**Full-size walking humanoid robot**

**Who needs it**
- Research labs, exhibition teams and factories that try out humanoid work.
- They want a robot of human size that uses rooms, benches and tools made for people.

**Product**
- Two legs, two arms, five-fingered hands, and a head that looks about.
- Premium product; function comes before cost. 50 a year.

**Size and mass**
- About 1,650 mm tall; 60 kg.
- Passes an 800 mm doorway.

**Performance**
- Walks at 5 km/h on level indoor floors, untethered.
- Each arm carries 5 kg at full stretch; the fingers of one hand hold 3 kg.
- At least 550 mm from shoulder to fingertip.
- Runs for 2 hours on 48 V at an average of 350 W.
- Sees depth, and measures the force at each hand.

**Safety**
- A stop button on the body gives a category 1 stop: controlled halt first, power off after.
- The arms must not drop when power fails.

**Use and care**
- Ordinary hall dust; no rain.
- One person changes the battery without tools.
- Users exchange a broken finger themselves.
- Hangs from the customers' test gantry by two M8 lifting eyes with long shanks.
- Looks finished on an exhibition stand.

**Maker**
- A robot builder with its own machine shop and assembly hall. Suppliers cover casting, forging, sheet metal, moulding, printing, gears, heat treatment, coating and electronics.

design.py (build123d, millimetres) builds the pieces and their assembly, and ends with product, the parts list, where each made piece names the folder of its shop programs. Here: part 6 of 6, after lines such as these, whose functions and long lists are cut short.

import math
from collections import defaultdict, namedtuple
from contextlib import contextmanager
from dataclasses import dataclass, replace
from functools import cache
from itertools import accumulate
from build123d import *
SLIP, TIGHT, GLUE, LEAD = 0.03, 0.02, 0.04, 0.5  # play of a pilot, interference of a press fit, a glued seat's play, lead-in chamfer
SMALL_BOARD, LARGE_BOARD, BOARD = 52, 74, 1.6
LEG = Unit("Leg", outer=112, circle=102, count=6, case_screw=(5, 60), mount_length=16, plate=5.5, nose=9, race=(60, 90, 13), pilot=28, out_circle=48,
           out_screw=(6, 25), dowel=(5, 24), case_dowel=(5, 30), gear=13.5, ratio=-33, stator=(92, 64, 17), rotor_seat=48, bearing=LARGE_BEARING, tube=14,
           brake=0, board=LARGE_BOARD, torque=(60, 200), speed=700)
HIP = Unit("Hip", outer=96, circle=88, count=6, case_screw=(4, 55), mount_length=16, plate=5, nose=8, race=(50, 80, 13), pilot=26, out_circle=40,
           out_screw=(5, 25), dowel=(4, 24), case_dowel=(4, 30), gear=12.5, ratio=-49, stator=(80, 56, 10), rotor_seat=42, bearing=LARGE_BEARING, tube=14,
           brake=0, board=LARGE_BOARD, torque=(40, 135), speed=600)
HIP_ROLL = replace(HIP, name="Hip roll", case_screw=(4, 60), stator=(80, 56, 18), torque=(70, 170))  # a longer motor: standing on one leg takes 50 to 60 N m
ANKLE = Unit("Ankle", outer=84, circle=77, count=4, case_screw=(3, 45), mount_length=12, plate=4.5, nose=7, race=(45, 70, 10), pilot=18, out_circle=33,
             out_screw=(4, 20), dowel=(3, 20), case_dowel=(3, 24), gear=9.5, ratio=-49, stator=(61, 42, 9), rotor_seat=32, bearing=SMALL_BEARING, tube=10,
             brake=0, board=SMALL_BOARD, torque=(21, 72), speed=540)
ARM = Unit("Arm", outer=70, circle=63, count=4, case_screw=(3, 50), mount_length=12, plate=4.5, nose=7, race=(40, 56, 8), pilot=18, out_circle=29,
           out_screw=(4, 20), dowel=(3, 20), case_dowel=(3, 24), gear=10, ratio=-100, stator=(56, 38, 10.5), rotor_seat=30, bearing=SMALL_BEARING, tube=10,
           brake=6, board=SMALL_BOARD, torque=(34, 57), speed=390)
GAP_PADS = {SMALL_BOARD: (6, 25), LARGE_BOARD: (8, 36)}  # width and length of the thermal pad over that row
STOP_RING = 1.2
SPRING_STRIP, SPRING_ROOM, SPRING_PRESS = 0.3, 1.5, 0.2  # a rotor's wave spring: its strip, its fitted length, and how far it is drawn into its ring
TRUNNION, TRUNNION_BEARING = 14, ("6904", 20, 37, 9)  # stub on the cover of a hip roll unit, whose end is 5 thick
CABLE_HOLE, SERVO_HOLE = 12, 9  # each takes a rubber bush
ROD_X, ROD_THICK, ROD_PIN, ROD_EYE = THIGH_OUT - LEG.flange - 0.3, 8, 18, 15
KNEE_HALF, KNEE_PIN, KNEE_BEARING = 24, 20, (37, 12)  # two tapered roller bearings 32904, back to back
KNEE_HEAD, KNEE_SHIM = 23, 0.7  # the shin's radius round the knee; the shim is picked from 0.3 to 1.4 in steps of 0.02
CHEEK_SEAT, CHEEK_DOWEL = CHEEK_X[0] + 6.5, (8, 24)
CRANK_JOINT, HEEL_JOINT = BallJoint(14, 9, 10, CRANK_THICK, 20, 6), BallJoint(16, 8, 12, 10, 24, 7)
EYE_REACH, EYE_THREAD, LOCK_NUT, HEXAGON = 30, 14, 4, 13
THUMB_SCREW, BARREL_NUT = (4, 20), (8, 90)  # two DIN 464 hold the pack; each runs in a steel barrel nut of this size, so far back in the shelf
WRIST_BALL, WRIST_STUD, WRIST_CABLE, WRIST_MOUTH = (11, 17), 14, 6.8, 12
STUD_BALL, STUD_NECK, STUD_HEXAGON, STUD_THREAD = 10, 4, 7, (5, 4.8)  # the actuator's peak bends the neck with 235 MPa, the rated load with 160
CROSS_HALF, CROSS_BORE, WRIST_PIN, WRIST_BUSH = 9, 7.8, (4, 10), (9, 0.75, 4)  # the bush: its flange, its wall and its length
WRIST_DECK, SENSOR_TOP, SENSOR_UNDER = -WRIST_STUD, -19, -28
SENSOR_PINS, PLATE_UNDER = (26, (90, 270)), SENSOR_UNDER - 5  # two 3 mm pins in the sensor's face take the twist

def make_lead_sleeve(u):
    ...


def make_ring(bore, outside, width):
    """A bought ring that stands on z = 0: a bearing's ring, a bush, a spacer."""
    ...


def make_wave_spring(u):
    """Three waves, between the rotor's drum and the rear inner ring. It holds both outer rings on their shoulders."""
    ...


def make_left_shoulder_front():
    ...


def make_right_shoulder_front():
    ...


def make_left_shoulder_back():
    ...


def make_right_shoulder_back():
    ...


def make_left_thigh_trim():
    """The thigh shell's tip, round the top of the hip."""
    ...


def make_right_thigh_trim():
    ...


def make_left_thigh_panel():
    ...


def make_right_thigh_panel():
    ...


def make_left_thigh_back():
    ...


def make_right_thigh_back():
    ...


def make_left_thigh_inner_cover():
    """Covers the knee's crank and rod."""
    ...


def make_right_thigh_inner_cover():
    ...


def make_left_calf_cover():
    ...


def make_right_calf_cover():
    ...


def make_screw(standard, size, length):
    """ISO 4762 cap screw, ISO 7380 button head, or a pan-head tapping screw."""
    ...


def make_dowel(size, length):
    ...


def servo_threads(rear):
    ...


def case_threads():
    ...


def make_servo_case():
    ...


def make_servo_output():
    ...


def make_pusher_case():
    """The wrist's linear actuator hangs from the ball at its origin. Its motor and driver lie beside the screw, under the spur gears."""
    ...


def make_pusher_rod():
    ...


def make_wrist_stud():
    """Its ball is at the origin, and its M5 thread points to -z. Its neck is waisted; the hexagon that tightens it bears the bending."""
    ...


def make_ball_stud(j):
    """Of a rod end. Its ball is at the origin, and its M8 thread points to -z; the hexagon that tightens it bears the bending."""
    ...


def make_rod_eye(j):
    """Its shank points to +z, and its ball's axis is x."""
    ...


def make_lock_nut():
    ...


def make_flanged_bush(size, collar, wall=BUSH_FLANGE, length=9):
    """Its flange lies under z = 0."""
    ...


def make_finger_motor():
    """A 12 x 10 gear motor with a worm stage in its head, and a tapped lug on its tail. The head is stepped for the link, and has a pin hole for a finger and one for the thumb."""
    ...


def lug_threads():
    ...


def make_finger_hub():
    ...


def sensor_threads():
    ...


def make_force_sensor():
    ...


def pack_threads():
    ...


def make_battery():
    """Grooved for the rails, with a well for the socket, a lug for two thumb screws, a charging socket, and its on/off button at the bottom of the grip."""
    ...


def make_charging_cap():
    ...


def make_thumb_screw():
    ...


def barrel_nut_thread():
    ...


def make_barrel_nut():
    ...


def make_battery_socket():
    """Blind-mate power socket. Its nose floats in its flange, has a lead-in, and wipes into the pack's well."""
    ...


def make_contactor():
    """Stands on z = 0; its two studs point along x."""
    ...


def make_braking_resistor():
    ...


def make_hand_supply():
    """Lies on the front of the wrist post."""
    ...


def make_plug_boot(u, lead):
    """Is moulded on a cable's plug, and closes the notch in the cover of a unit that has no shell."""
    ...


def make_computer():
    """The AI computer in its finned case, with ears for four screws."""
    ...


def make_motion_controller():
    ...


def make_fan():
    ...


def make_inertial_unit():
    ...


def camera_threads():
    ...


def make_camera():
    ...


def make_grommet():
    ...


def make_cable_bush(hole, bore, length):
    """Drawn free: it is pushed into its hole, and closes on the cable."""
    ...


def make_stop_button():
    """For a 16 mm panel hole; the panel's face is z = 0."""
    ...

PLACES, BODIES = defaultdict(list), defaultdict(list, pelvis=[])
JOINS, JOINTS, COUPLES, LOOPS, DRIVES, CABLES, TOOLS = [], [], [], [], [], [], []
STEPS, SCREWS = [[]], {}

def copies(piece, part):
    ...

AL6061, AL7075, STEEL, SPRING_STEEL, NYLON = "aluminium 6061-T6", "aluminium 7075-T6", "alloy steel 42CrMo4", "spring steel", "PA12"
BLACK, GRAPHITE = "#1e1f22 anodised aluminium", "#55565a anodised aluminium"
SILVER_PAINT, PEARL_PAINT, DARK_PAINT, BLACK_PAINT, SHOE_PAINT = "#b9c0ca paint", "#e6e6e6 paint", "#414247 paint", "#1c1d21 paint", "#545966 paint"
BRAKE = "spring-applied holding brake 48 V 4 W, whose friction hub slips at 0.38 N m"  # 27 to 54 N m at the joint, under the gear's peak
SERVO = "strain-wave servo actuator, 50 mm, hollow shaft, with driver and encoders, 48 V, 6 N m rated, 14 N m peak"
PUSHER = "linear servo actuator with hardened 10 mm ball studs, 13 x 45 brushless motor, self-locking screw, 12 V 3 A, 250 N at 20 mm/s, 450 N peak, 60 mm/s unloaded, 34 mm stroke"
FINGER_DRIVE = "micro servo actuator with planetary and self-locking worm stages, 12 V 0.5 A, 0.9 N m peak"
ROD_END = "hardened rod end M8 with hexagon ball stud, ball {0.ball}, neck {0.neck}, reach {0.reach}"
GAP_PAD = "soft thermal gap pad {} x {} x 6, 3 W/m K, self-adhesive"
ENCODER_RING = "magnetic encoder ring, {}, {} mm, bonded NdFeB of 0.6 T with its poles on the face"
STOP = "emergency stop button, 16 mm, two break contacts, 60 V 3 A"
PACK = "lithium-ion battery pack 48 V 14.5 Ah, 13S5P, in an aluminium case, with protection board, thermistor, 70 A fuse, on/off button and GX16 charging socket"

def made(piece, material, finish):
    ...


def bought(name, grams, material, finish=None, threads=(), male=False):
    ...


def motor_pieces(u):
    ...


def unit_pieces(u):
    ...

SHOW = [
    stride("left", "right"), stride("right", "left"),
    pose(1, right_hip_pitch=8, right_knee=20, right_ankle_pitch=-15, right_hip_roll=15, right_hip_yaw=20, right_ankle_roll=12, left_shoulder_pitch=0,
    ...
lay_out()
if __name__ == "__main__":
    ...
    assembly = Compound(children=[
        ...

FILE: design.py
        *copies("Left thigh trim", make_left_thigh_trim()),  # Left thigh trim
        *copies("Right thigh trim", make_right_thigh_trim()),  # Right thigh trim
        *copies("Left thigh panel", make_left_thigh_panel()),  # Left thigh panel
        *copies("Right thigh panel", make_right_thigh_panel()),  # Right thigh panel
        *copies("Left thigh back", make_left_thigh_back()),  # Left thigh back
        *copies("Right thigh back", make_right_thigh_back()),  # Right thigh back
        *copies("Left thigh inner cover", make_left_thigh_inner_cover()),  # Left thigh inner cover
        *copies("Right thigh inner cover", make_right_thigh_inner_cover()),  # Right thigh inner cover
        *copies("Left calf cover", make_left_calf_cover()),  # Left calf cover
        *copies("Right calf cover", make_right_calf_cover()),  # Right calf cover
        *copies("Left shoulder front", make_left_shoulder_front()),  # Left shoulder front
        *copies("Right shoulder front", make_right_shoulder_front()),  # Right shoulder front
        *copies("Left shoulder back", make_left_shoulder_back()),  # Left shoulder back
        *copies("Right shoulder back", make_right_shoulder_back()),  # Right shoulder back
        *copies("Servo case", make_servo_case()),  # Servo case
        *copies("Servo output", make_servo_output()),  # Servo output
        *copies("Wrist actuator case", make_pusher_case()),  # Wrist actuator case
        *copies("Wrist actuator rod", make_pusher_rod()),  # Wrist actuator rod
        *copies("Wrist ball stud", make_wrist_stud()),  # Wrist ball stud
        *copies("Crank rod eye", make_rod_eye(CRANK_JOINT)),  # Crank rod eye
        *copies("Crank ball stud", make_ball_stud(CRANK_JOINT)),  # Crank ball stud
        *copies("Heel rod eye", make_rod_eye(HEEL_JOINT)),  # Heel rod eye
        *copies("Heel ball stud", make_ball_stud(HEEL_JOINT)),  # Heel ball stud
        *copies("Finger actuator case", make_finger_motor()),  # Finger actuator case
        *copies("Finger actuator hub", make_finger_hub()),  # Finger actuator hub
        *copies("Force sensor", make_force_sensor()),  # Force sensor
        *copies("Battery", make_battery()),  # Battery
        *copies("Battery socket", make_battery_socket()),  # Battery socket
        *copies("Charging cap", make_charging_cap()),  # Charging cap
        *copies("Thumb screw", make_thumb_screw()),  # Thumb screw
        *copies("Barrel nut", make_barrel_nut()),  # Barrel nut
        *copies("Contactor", make_contactor()),  # Contactor
        *copies("Braking resistor", make_braking_resistor()),  # Braking resistor
        *copies("Hand supply", make_hand_supply()),  # Hand supply
        *copies("Hip plug boot", make_plug_boot(HIP, 8)),  # Hip plug boot
        *copies("Hip roll plug boot", make_plug_boot(HIP_ROLL, 9)),  # Hip roll plug boot
        *copies("Computer", make_computer()),  # Computer
        *copies("Motion controller", make_motion_controller()),  # Motion controller
        *copies("Fan", make_fan()),  # Fan
        *copies("Inertial unit", make_inertial_unit()),  # Inertial unit
        *copies("Camera", make_camera()),  # Camera
        *copies("Stop button", make_stop_button()),  # Stop button
        *copies("Stop button nut", make_ring(16, 22, 4)),  # Stop button nut
        *copies("Grommet", make_grommet()),  # Grommet
        *copies("Large cable bush", make_cable_bush(CABLE_HOLE, 8.4, 4)),  # Large cable bush
        *copies("Stay cable bush", make_cable_bush(CABLE_HOLE, 8.4, TRUNNION_BEARING[3])),  # Stay cable bush
        *copies("Arm cable bush", make_cable_bush(ARM.pilot, 5.6, 4.8)),  # Arm cable bush
        *copies("Waist cable bush", make_cable_bush(HIP.tube - 2, 11, 2)),  # Waist cable bush
        *copies("Wrist cable sleeve", make_ring(5.4, WRIST_CABLE - GLUE, 6)),  # Wrist cable sleeve
        *copies("Wrist flange sleeve", make_ring(WRIST_MOUTH - 1.4, WRIST_MOUTH - GLUE, WRIST_DECK - SENSOR_TOP)),  # Wrist flange sleeve
        *copies("Palm cable sleeve", make_ring(5.4, WRIST_CABLE - GLUE, SENSOR_UNDER - PLATE_UNDER)),  # Palm cable sleeve
        *copies("Crank cable bush", make_cable_bush(ANKLE.pilot, 12, 4.8)),  # Crank cable bush
        *copies("Large lead sleeve", make_lead_sleeve(LEG)),  # Large lead sleeve
        *copies("Small lead sleeve", make_lead_sleeve(ANKLE)),  # Small lead sleeve
        *copies("Long lead sleeve", make_lead_sleeve(ARM)),  # Long lead sleeve
        *copies("Large wave spring", make_wave_spring(LEG)),  # Large wave spring
        *copies("Small wave spring", make_wave_spring(ARM)),  # Small wave spring
        *copies("Large stop ring", make_ring(LEG.shaft_end + 0.1, 26, STOP_RING)),  # Large stop ring
        *copies("Small stop ring", make_ring(ARM.shaft_end + 0.1, 20, STOP_RING)),  # Small stop ring
        *copies("Small cable bush", make_cable_bush(SERVO_HOLE, 7, 5.8)),  # Small cable bush
        *copies("Board spacer", make_ring(3.2, 6, 8)),  # Board spacer
        *copies("Ankle pitch bush", make_flanged_bush(10, 18)),  # Ankle pitch bush
        *copies("Ankle roll bush", make_flanged_bush(8, 15)),  # Ankle roll bush
        *copies("Wrist bush", make_flanged_bush(WRIST_PIN[0], *WRIST_BUSH)),  # Wrist bush
        *copies("Knee rod bush", make_ring(ROD_PIN + 0.03, ROD_PIN + 2 + 0.04, ROD_THICK)),  # Knee rod bush
        *copies("Knee shim", make_ring(KNEE_PIN + 0.1, 28, KNEE_SHIM)),  # Knee shim
        *copies("Crank washer", make_ring(6.4, 18, 1.6)),  # Crank washer
        *copies("Elbow ring", make_ring(2.7, 12, 1)),  # Elbow ring
        *copies("Lock nut M8", make_lock_nut()),  # Lock nut M8
        *copies("Dowel 2x16", make_dowel(2, 16)),  # Dowel 2x16
        *copies("Dowel 2x8", make_dowel(2, 8)),  # Dowel 2x8
        *copies("Dowel 3x16", make_dowel(3, 16)),  # Dowel 3x16
        *copies("Dowel 3x20", make_dowel(3, 20)),  # Dowel 3x20
        *copies("Dowel 3x24", make_dowel(3, 24)),  # Dowel 3x24
        *copies("Dowel 3x60", make_dowel(3, 60)),  # Dowel 3x60
        *copies("Dowel 3x8", make_dowel(3, 8)),  # Dowel 3x8
        *copies("Dowel 4x10", make_dowel(*WRIST_PIN)),  # Dowel 4x10
        *copies("Dowel 4x24", make_dowel(4, 24)),  # Dowel 4x24
        *copies("Dowel 4x30", make_dowel(4, 30)),  # Dowel 4x30
        *copies("Dowel 5x24", make_dowel(5, 24)),  # Dowel 5x24
        *copies("Dowel 5x30", make_dowel(5, 30)),  # Dowel 5x30
        *copies("Dowel 6x16", make_dowel(6, 16)),  # Dowel 6x16
        *copies("Dowel 8x24", make_dowel(*CHEEK_DOWEL)),  # Dowel 8x24
        *copies("Button screw M2.5x10", make_screw("ISO7380", 2.5, 10)),  # Button screw M2.5x10
        *copies("Button screw M2.5x6", make_screw("ISO7380", 2.5, 6)),  # Button screw M2.5x6
        *copies("Button screw M3x10", make_screw("ISO7380", 3, 10)),  # Button screw M3x10
        *copies("Button screw M3x12", make_screw("ISO7380", 3, 12)),  # Button screw M3x12
        *copies("Button screw M3x8", make_screw("ISO7380", 3, 8)),  # Button screw M3x8
        *copies("Button screw M4x16", make_screw("ISO7380", 4, 16)),  # Button screw M4x16
        *copies("Button screw M4x8", make_screw("ISO7380", 4, 8)),  # Button screw M4x8
        *copies("Button screw M5x16", make_screw("ISO7380", 5, 16)),  # Button screw M5x16
        *copies("Button screw M6x12", make_screw("ISO7380", 6, 12)),  # Button screw M6x12
        *copies("Button screw M6x16", make_screw("ISO7380", 6, 16)),  # Button screw M6x16
        *copies("Cap screw M2.5x6", make_screw("ISO4762", 2.5, 6)),  # Cap screw M2.5x6
        *copies("Cap screw M2.5x8", make_screw("ISO4762", 2.5, 8)),  # Cap screw M2.5x8
        *copies("Cap screw M3x12", make_screw("ISO4762", 3, 12)),  # Cap screw M3x12
        *copies("Cap screw M3x14", make_screw("ISO4762", 3, 14)),  # Cap screw M3x14
        *copies("Cap screw M3x16", make_screw("ISO4762", 3, 16)),  # Cap screw M3x16
        *copies("Cap screw M3x45", make_screw("ISO4762", 3, 45)),  # Cap screw M3x45
        *copies("Cap screw M3x50", make_screw("ISO4762", 3, 50)),  # Cap screw M3x50
        *copies("Cap screw M3x8", make_screw("ISO4762", 3, 8)),  # Cap screw M3x8
        *copies("Cap screw M4x10", make_screw("ISO4762", 4, 10)),  # Cap screw M4x10
        *copies("Cap screw M4x12", make_screw("ISO4762", 4, 12)),  # Cap screw M4x12
        *copies("Cap screw M4x14", make_screw("ISO4762", 4, 14)),  # Cap screw M4x14
        *copies("Cap screw M4x16", make_screw("ISO4762", 4, 16)),  # Cap screw M4x16
        *copies("Cap screw M4x20", make_screw("ISO4762", 4, 20)),  # Cap screw M4x20
        *copies("Cap screw M4x30", make_screw("ISO4762", 4, 30)),  # Cap screw M4x30
        *copies("Cap screw M4x55", make_screw("ISO4762", 4, 55)),  # Cap screw M4x55
        *copies("Cap screw M4x60", make_screw("ISO4762", 4, 60)),  # Cap screw M4x60
        *copies("Cap screw M5x16", make_screw("ISO4762", 5, 16)),  # Cap screw M5x16
        *copies("Cap screw M5x25", make_screw("ISO4762", 5, 25)),  # Cap screw M5x25
        *copies("Cap screw M5x60", make_screw("ISO4762", 5, 60)),  # Cap screw M5x60
        *copies("Cap screw M6x16", make_screw("ISO4762", 6, 16)),  # Cap screw M6x16
        *copies("Cap screw M6x25", make_screw("ISO4762", 6, 25)),  # Cap screw M6x25
        *copies("Cap screw M6x40", make_screw("ISO4762", 6, 40)),  # Cap screw M6x40
        *copies("Tapping screw 2.2x9.5", make_screw("TAPPING", 2.2, 9.5)),  # Tapping screw 2.2x9.5
    ])

    product = {
        "name": "NAVIAI full-size humanoid robot",
        "yearly": 50,
        "pieces": {
            **unit_pieces(LEG), **unit_pieces(HIP), **unit_pieces(ANKLE), **unit_pieces(ARM), **motor_pieces(HIP_ROLL),
            "Hip trunnion cover": made("Hip trunnion cover", AL6061, BLACK),
            "Small driver board": made("Small driver board", "FR4", "green"),
            "Small gap pad": bought(GAP_PAD.format(*GAP_PADS[SMALL_BOARD]), 2.5, "silicone", "grey rubber"),
            "Small motor encoder ring": bought(ENCODER_RING.format("8 pole pairs", ARM.track), 6, "steel"),
            "Small output encoder ring": bought(ENCODER_RING.format("absolute, one pole pair", ARM.output_track), 1, "steel"),
            "Large driver board": made("Large driver board", "FR4", "green"),
            "Large gap pad": bought(GAP_PAD.format(*GAP_PADS[LARGE_BOARD]), 5, "silicone", "grey rubber"),
            "Large motor encoder ring": bought(ENCODER_RING.format("8 pole pairs", HIP.track), 6, "steel"),
            "Large output encoder ring": bought(ENCODER_RING.format("absolute, one pole pair", HIP.output_track), 1.3, "steel"),
            "Brake body": bought(BRAKE, 34, "steel"),
            "Brake disc": bought(BRAKE, 9, "steel"),
            "Bearing 6802 inner ring": {"bought": "BEARING 6802"},
            "Bearing 6802 outer ring": {"bought": "BEARING 6802"},
            "Bearing 6804 inner ring": {"bought": "BEARING 6804"},
            "Bearing 6804 outer ring": {"bought": "BEARING 6804"},
            "Bearing 6904 inner ring": bought("ball bearing 6904-2RS, 20 x 37 x 9", 12, "steel"),
            "Bearing 6904 outer ring": bought("ball bearing 6904-2RS, 20 x 37 x 9", 24, "steel"),
            "Knee bearing inner ring": bought("tapered roller bearing 32904, 20 x 37 x 12", 18, "steel"),
            "Knee bearing outer ring": bought("tapered roller bearing 32904, 20 x 37 x 12", 38, "steel"),
            "Knee seal": bought("Nilos sealing ring AV for a 32904 bearing, 20 x 36 x 3", 2.2, "steel", "zinc steel"),
            "Pelvis": made("Pelvis", AL7075, GRAPHITE),
            "Pelvis lid": made("Pelvis lid", AL7075, BLACK),
            "Left hip yoke": made("Left hip yoke", AL7075, GRAPHITE),
            "Right hip yoke": made("Right hip yoke", AL7075, GRAPHITE),
            "Hip cap": made("Hip cap", AL6061, GRAPHITE),
            "Hip pad": made("Hip pad", NYLON, DARK_PAINT),
            "Left hip stay": made("Left hip stay", AL7075, BLACK),
            "Right hip stay": made("Right hip stay", AL7075, BLACK),
            "Left hip saddle": made("Left hip saddle", AL7075, BLACK),
            "Right hip saddle": made("Right hip saddle", AL7075, BLACK),
            "Left thigh frame": made("Left thigh frame", AL7075, GRAPHITE),
            "Right thigh frame": made("Right thigh frame", AL7075, GRAPHITE),
            "Left knee cheek": made("Left knee cheek", AL7075, BLACK),
            "Right knee cheek": made("Right knee cheek", AL7075, BLACK),
            "Knee pin": made("Knee pin", STEEL, "blackened steel"),
            "Knee crank": made("Knee crank", STEEL, "blackened steel"),
            "Knee rod": made("Knee rod", AL7075, BLACK),
            "Crank pin": made("Crank pin", STEEL, "blackened steel"),
            "Lever pin": made("Lever pin", STEEL, "blackened steel"),
            "Knee sleeve": made("Knee sleeve", STEEL, "steel"),
            "Knee spacer": made("Knee spacer", AL6061, "aluminium"),
            "Shin frame": made("Shin frame", AL7075, BLACK),
            "Ankle crank": made("Ankle crank", STEEL, "blackened steel"),
            "Ankle cross": made("Ankle cross", STEEL, "blackened steel"),
            "Ankle pitch pin": made("Ankle pitch pin", STEEL, "blackened steel"),
            "Ankle roll pin": made("Ankle roll pin", STEEL, "blackened steel"),
            "Foot plate": made("Foot plate", AL7075, BLACK),
            "Long ankle rod": made("Long ankle rod", STEEL, "blackened steel"),
            "Short ankle rod": made("Short ankle rod", STEEL, "blackened steel"),
            "Torso base": made("Torso base", AL6061, BLACK),
            "Torso side": made("Torso side", AL6061, BLACK),
            "Battery shelf": made("Battery shelf", AL6061, BLACK),
            "Chest rib": made("Chest rib", AL6061, BLACK),
            "Bulkhead": made("Bulkhead", AL6061, BLACK),
            "Torso top": made("Torso top", AL6061, BLACK),
            "Shoulder barrel": made("Shoulder barrel", AL6061, BLACK),
            "Neck bracket": made("Neck bracket", AL6061, BLACK),
            "Head frame": made("Head frame", AL6061, BLACK),
            "Battery rail": made("Battery rail", "acetal (POM)", "black plastic"),
            "Power board": made("Power board", "FR4", "green"),
            "Shoulder saddle": made("Shoulder saddle", AL7075, BLACK),
            "Arm yoke": made("Arm yoke", AL7075, BLACK),
            "Wrist post": made("Wrist post", AL7075, BLACK),
            "Wrist flange": made("Wrist flange", AL7075, BLACK),
            "Palm plate": made("Palm plate", AL7075, BLACK),
            "Left arm link": made("Left arm link", AL7075, BLACK),
            "Right arm link": made("Right arm link", AL7075, BLACK),
            "Left forearm link": made("Left forearm link", AL7075, BLACK),
            "Right forearm link": made("Right forearm link", AL7075, BLACK),
            "Wrist cross": made("Wrist cross", STEEL, "blackened steel"),
            "Square pin": made("Square pin", "stainless steel 304", "stainless steel"),
            "Crown": made("Crown", NYLON, SILVER_PAINT),
            "Face rim": made("Face rim", NYLON, SILVER_PAINT),
            "Ear": made("Ear", NYLON, DARK_PAINT),
            "Chest": made("Chest", NYLON, SILVER_PAINT),
            "Chest arch": made("Chest arch", NYLON, PEARL_PAINT),
            "Belly": made("Belly", NYLON, DARK_PAINT),
            "Back": made("Back", NYLON, SILVER_PAINT),
            "Battery door": made("Battery door", NYLON, DARK_PAINT),
            "Fingertip": made("Fingertip", NYLON, SILVER_PAINT),
            "Thumb tip": made("Thumb tip", NYLON, SILVER_PAINT),
            "Long finger link": made("Long finger link", SPRING_STEEL, "blackened steel"),
            "Short finger link": made("Short finger link", SPRING_STEEL, "blackened steel"),
            "Thumb base": made("Thumb base", NYLON, SILVER_PAINT),
            "Knee cap": made("Knee cap", NYLON, SILVER_PAINT),
            "Knee pad": made("Knee pad", NYLON, PEARL_PAINT),
            "Shin shell": made("Shin shell", NYLON, SILVER_PAINT),
            "Shin strip": made("Shin strip", NYLON, DARK_PAINT),
            "Shoe": made("Shoe", NYLON, SHOE_PAINT),
            "Heel collar": made("Heel collar", NYLON, SHOE_PAINT),
            "Heel block": made("Heel block", NYLON, BLACK_PAINT),
            "Visor": made("Visor", "resin", "#101014 tinted plastic"),
            "Sole": made("Sole", "rubber NR", "#4a4c52 rubber"),
            "Belly strip": made("Belly strip", "resin", "white plastic"),
            "Chest strip": made("Chest strip", "resin", "white plastic"),
            "First phalanx": made("First phalanx", NYLON, SILVER_PAINT),
            "Second phalanx": made("Second phalanx", NYLON, SILVER_PAINT),
            "Left helmet half": made("Left helmet half", NYLON, DARK_PAINT),
            "Right helmet half": made("Right helmet half", NYLON, DARK_PAINT),
            "Left neck cover": made("Left neck cover", NYLON, BLACK_PAINT),
            "Right neck cover": made("Right neck cover", NYLON, BLACK_PAINT),
            "Left flank": made("Left flank", NYLON, DARK_PAINT),
            "Right flank": made("Right flank", NYLON, DARK_PAINT),
            "Left shoulder socket": made("Left shoulder socket", NYLON, BLACK_PAINT),
            "Right shoulder socket": made("Right shoulder socket", NYLON, BLACK_PAINT),
            "Left shoulder hood": made("Left shoulder hood", NYLON, SILVER_PAINT),
            "Right shoulder hood": made("Right shoulder hood", NYLON, SILVER_PAINT),
            "Left upper arm shell": made("Left upper arm shell", NYLON, BLACK_PAINT),
            "Right upper arm shell": made("Right upper arm shell", NYLON, BLACK_PAINT),
            "Left upper arm panel": made("Left upper arm panel", NYLON, SILVER_PAINT),
            "Right upper arm panel": made("Right upper arm panel", NYLON, SILVER_PAINT),
            "Left upper arm cuff": made("Left upper arm cuff", NYLON, BLACK_PAINT),
            "Right upper arm cuff": made("Right upper arm cuff", NYLON, BLACK_PAINT),
            "Left forearm shell": made("Left forearm shell", NYLON, SILVER_PAINT),
            "Right forearm shell": made("Right forearm shell", NYLON, SILVER_PAINT),
            "Left forearm cover": made("Left forearm cover", NYLON, SILVER_PAINT),
            "Right forearm cover": made("Right forearm cover", NYLON, SILVER_PAINT),
            "Left palm": made("Left palm", NYLON, SILVER_PAINT),
            "Right palm": made("Right palm", NYLON, SILVER_PAINT),
            "Left thigh shell": made("Left thigh shell", NYLON, SILVER_PAINT),
            "Right thigh shell": made("Right thigh shell", NYLON, SILVER_PAINT),
            "Left thigh trim": made("Left thigh trim", NYLON, SILVER_PAINT),
            "Right thigh trim": made("Right thigh trim", NYLON, SILVER_PAINT),
            "Left thigh panel": made("Left thigh panel", NYLON, DARK_PAINT),
            "Right thigh panel": made("Right thigh panel", NYLON, DARK_PAINT),
            "Left thigh back": made("Left thigh back", NYLON, BLACK_PAINT),
            "Right thigh back": made("Right thigh back", NYLON, BLACK_PAINT),
            "Left thigh inner cover": made("Left thigh inner cover", NYLON, BLACK_PAINT),
            "Right thigh inner cover": made("Right thigh inner cover", NYLON, BLACK_PAINT),
            "Left calf cover": made("Left calf cover", NYLON, BLACK_PAINT),
            "Right calf cover": made("Right calf cover", NYLON, BLACK_PAINT),
            "Left shoulder front": made("Left shoulder front", NYLON, SILVER_PAINT),
            "Right shoulder front": made("Right shoulder front", NYLON, SILVER_PAINT),
            "Left shoulder back": made("Left shoulder back", NYLON, SILVER_PAINT),
            "Right shoulder back": made("Right shoulder back", NYLON, SILVER_PAINT),
            "Servo case": bought(SERVO, 230, "aluminium", BLACK, case_threads()),
            "Servo output": bought(SERVO, 60, "steel", threads=servo_threads(False)),
            "Wrist actuator case": bought(PUSHER, 64, "aluminium", BLACK),
            "Wrist actuator rod": bought(PUSHER, 10, "steel"),

            "Wrist ball stud": bought(PUSHER, 7, "steel", threads=[(STUD_THREAD[0], Pos(0, 0, -WRIST_STUD), STUD_THREAD[1])], male=True),
            "Crank rod eye": bought(ROD_END.format(CRANK_JOINT), 19, "steel", "blackened steel", [(8, Pos(0, 0, EYE_REACH), EYE_THREAD - 0.5)]),
            "Crank ball stud": bought(ROD_END.format(CRANK_JOINT), 17, "steel", "blackened steel", [(8, Pos(0, 0, -CRANK_JOINT.reach), CRANK_JOINT.thread)], True),
            "Heel rod eye": bought(ROD_END.format(HEEL_JOINT), 24, "steel", "blackened steel", [(8, Pos(0, 0, EYE_REACH), EYE_THREAD - 0.5)]),
            "Heel ball stud": bought(ROD_END.format(HEEL_JOINT), 23, "steel", "blackened steel", [(8, Pos(0, 0, -HEEL_JOINT.reach), HEEL_JOINT.thread)], True),
            "Finger actuator case": bought(FINGER_DRIVE, 20, "aluminium", BLACK, lug_threads()),
            "Finger actuator hub": bought(FINGER_DRIVE, 1.2, "steel"),
            "Force sensor": bought("six-axis force and torque sensor, 33 mm, 300 N, 12 V", 45, "aluminium", BLACK, sensor_threads()),
            "Battery": bought(PACK, 4300, "aluminium", BLACK, pack_threads()),
            "Battery socket": bought("blind-mate battery connector 60 V 100 A, floating by 1 mm", 40, "PA6-GF30", "black plastic"),
            "Charging cap": bought("rubber dust cap for a GX16 socket", 1.2, "rubber NBR", "black rubber"),
            "Thumb screw": bought("knurled thumb screw DIN 464, M4 x 20, with a nylon locking patch", 9.6, "steel", "blackened steel", [(THUMB_SCREW[0], Pos(), THUMB_SCREW[1])], True),
            "Barrel nut": bought("slotted steel barrel nut M4, 8 x 8", 2.3, "steel", threads=barrel_nut_thread()),
            "Contactor": bought("sealed DC contactor 60 V 100 A, breaks 600 A, coil 48 V 2 W", 150, "PA6-GF30", "black plastic"),
            "Braking resistor": bought("aluminium-housed braking resistor 4.7 ohm, 1 kJ in a stop", 32, "aluminium"),
            "Hand supply": bought("DC converter 48 V to 12 V 10 A, with input fuse and three current-limited outputs", 32, "aluminium", BLACK),
            "Hip plug boot": bought("moulded plug boot for an 8 mm cable", 3, "rubber NBR", "black rubber"),
            "Hip roll plug boot": bought("moulded plug boot for a 9 mm cable", 4, "rubber NBR", "black rubber"),
            "Computer": bought("AI computer 275 TOPS with radio and heat sink, 48 V 60 W", 1100, "aluminium"),
            "Motion controller": bought("real-time motion controller with six CAN FD ports, a stop input and a fused sensor supply, 48 V 15 W", 260, "aluminium"),
            "Fan": bought("fan 40 x 40 x 10, 12 V 1 W", 14, "PBT-GF30", "black plastic"),
            "Inertial unit": bought("inertial measurement unit with CAN, 9 to 60 V, 0.5 W", 20, "aluminium", BLACK),
            "Camera": bought("stereo depth camera, USB on a 4 mm board plug, 2 W", 60, "aluminium", BLACK, camera_threads()),
            "Stop button": bought(STOP, 22, "PA6", "red plastic", [(16, Pos(), 10)], True),
            "Stop button nut": bought(STOP, 2, "PA6", "black plastic", [(16, Pos(0, 0, 4), 4)]),
            "Grommet": bought("rubber grommet for a 22 mm hole", 2, "rubber NBR", "black rubber"),
            "Large cable bush": bought("rubber cable bush for a 12 mm hole", 0.4, "rubber NBR", "black rubber"),
            "Stay cable bush": bought("long rubber cable bush for a 12 mm hole", 0.7, "rubber NBR", "black rubber"),
            "Arm cable bush": bought("short rubber cable bush for an 18 mm hole", 1.6, "rubber NBR", "black rubber"),
            "Waist cable bush": bought("thin rubber edge bush for a 12 mm hole", 0.15, "rubber NBR", "black rubber"),
            "Wrist cable sleeve": bought("silicone sleeving, cut to length", 0.1, "silicone", "black rubber"),
            "Wrist flange sleeve": bought("silicone sleeving, cut to length", 0.15, "silicone", "black rubber"),
            "Palm cable sleeve": bought("silicone sleeving, cut to length", 0.1, "silicone", "black rubber"),
            "Crank cable bush": bought("rubber cable bush for an 18 mm hole", 1, "rubber NBR", "black rubber"),
            "Large lead sleeve": bought("silicone sleeving, cut to length", 0.02, "silicone", "black rubber"),
            "Small lead sleeve": bought("silicone sleeving, cut to length", 0.03, "silicone", "black rubber"),
            "Long lead sleeve": bought("silicone sleeving, cut to length", 0.07, "silicone", "black rubber"),
            "Large wave spring": bought(f"wave spring washer for a 20 mm shaft, free length 2.5, 40 N at {SPRING_ROOM}", 0.25, "steel") | {"flexible": True},
            "Small wave spring": bought(f"wave spring washer for a 15 mm shaft, free length 2.2, 40 N at {SPRING_ROOM}", 0.15, "steel") | {"flexible": True},
            "Large stop ring": bought("shim ring DIN 988, 19 x 26 x 1.2", 2.3, "steel"),
            "Small stop ring": bought("shim ring DIN 988, 14 x 20 x 1.2", 1.5, "steel"),
            "Small cable bush": bought("rubber cable bush for a 9 mm hole", 0.2, "rubber NBR", "black rubber"),
            "Board spacer": bought("nylon spacer 3.2 x 6 x 8", 0.2, "PA6"),
            "Ankle pitch bush": bought("flanged PTFE-lined plain bush ISO 3547, 10 x 12 x 9", 3.4, "bronze"),
            "Ankle roll bush": bought("flanged PTFE-lined plain bush ISO 3547, 8 x 10 x 9", 2.7, "bronze"),
            "Wrist bush": bought("flanged PTFE-lined plain bush ISO 3547, 4 x 5.5 x 4", 0.6, "bronze"),
            "Knee rod bush": bought("PTFE-lined plain bush ISO 3547, 18 x 20 x 8", 3.8, "bronze"),
            "Knee shim": bought("ground shim ring DIN 988, 20 x 28, picked to suit", 1.6, "steel"),
            "Crank washer": bought("large washer ISO 7093, M6", 2.8, "steel"),
            "Elbow ring": bought("large washer 2.7 x 12 x 1", 0.85, "steel"),
            "Lock nut M8": {"bought": "ISO4035 M8", "finish": "blackened steel"},
            "Dowel 2x16": bought("hardened dowel pin ISO 8734, 2 m6 x 16", 0.4, "steel"),
            "Dowel 2x8": bought("hardened dowel pin ISO 8734, 2 m6 x 8", 0.2, "steel"),
            "Dowel 3x16": {"bought": "ISO2338 3x16"},
            "Dowel 3x20": {"bought": "ISO2338 3x20"},
            "Dowel 3x24": {"bought": "ISO2338 3x24"},
            "Dowel 3x60": {"bought": "ISO2338 3x60"},
            "Dowel 3x8": bought("hardened dowel pin ISO 8734, 3 m6 x 8", 0.4, "steel"),
            "Dowel 4x10": bought("hardened dowel pin ISO 8734, 4 m6 x 10", 1, "steel"),
            "Dowel 4x24": {"bought": "ISO2338 4x24"},
            "Dowel 4x30": {"bought": "ISO2338 4x30"},
            "Dowel 5x24": {"bought": "ISO2338 5x24"},
            "Dowel 5x30": {"bought": "ISO2338 5x30"},
            "Dowel 6x16": {"bought": "ISO2338 6x16"},
            "Dowel 8x24": bought("hardened dowel pin ISO 8734, 8 m6 x 24", 9.4, "steel"),
            **{piece: {"bought": f"{standard} {'' if standard == 'TAPPING' else 'M'}{size}x{length}"} for piece, (standard, size, length) in SCREWS.items()},
        },
        "bodies": BODIES, "joins": JOINS, "joints": JOINTS, "loops": LOOPS, "couples": COUPLES, "drives": DRIVES, "tools": TOOLS,
        # Rails
        #   battery, 48 V, 40 A lasting and 100 A for a leap or a stumble, 70 A fuse in the pack: blind-mate socket, 6 mm2 leads
        #     it is charged in place or on the bench, at 54.6 V and 5 A, through its own socket, which its protection board keeps dead until a charger is plugged in
        #   standby, 48 V, 5 A fuse: computer (1.3 A), motion controller (0.3 A), stop button, contactor coils, and 12 V 1 A for both fans, which run with the drives off
        #   drives, 48 V, 100 A, behind two contactors in series, one on each contact of the stop button. Each branch has a fuse on the power board that suits its thinnest core:
        #     each leg 30 A (holds 60 A for a second), 4 mm2 to the thigh and 2.5 mm2 beyond; waist 20 A, 2.5 mm2; each arm 15 A, 1 mm2; neck 5 A, 0.5 mm2
        #     a resistor charges the drivers before the contactors close; above 57 V a chopper feeds the braking resistor
        #   each hand, 12 V, 10 A, from its own converter on the wrist post, which limits each output: two wrist actuators (3 A each), fingers and force sensor (4 A)
        # Stop, category 1: the controller reads the button, brakes all axes, lowers the body and closes the arm brakes; 1.5 s later the contactors drop, whatever it does
        # Motors, brakes and encoders
        #   each of the 21 joint units has its own driver board: three leads to the winding, two to its thermistor, two encoder sensors over the rings' rims
        #   large driver, 18 A rated and 60 A peak in the winding: hips, knees, waist; small driver, 8 A and 25 A: ankles, shoulders, arm yaw, elbows
        #   the controller keeps the sum that a limb draws within its fuse's curve
        #   the eight arm brakes are released by an output of their driver; if the supply fails in motion they close, and their hubs slip until the arm stands
        #   neck and forearm twist actuators take 48 V, wrist and finger actuators 12 V; their drivers and encoders are built in
        # Cables carry power and a CAN FD pair; the controller has a port for each leg, for each arm, for waist and neck, and for the inertial unit
        #   the pairs of arms, waist and neck leave their cables at the power board, and go on to the controller in its 5 mm cable, with the stop signal
        #   legs: two loose cores each through the waist to a splice and on to hip yaw, cores down its shaft, 8 mm through the stay to hip roll,
        #     the 9 mm loop to hip pitch and knee, the 8 mm loop to the ankle units
        #   the legs' pairs pass the waist in the 3 mm cable from the controller to the inertial unit, which feeds that unit too, and leave it under the waist unit
        #   arms: 5 mm to shoulder pitch, 4 mm or loose cores on through roll, yaw, elbow and twist to the hand's converter, 3 mm to force sensor and fingers
        #   neck: 4 mm to yaw, 3 mm to pitch; camera: USB from the computer; controller to computer: Ethernet
        "cables": CABLES,
        "order": STEPS[0], "show": SHOW, "balances": True,
        "spec": {"grams": 60000, "size": [None, None, 1650], "volts": 48, "watts": 350, "run_hours": 2},
    }
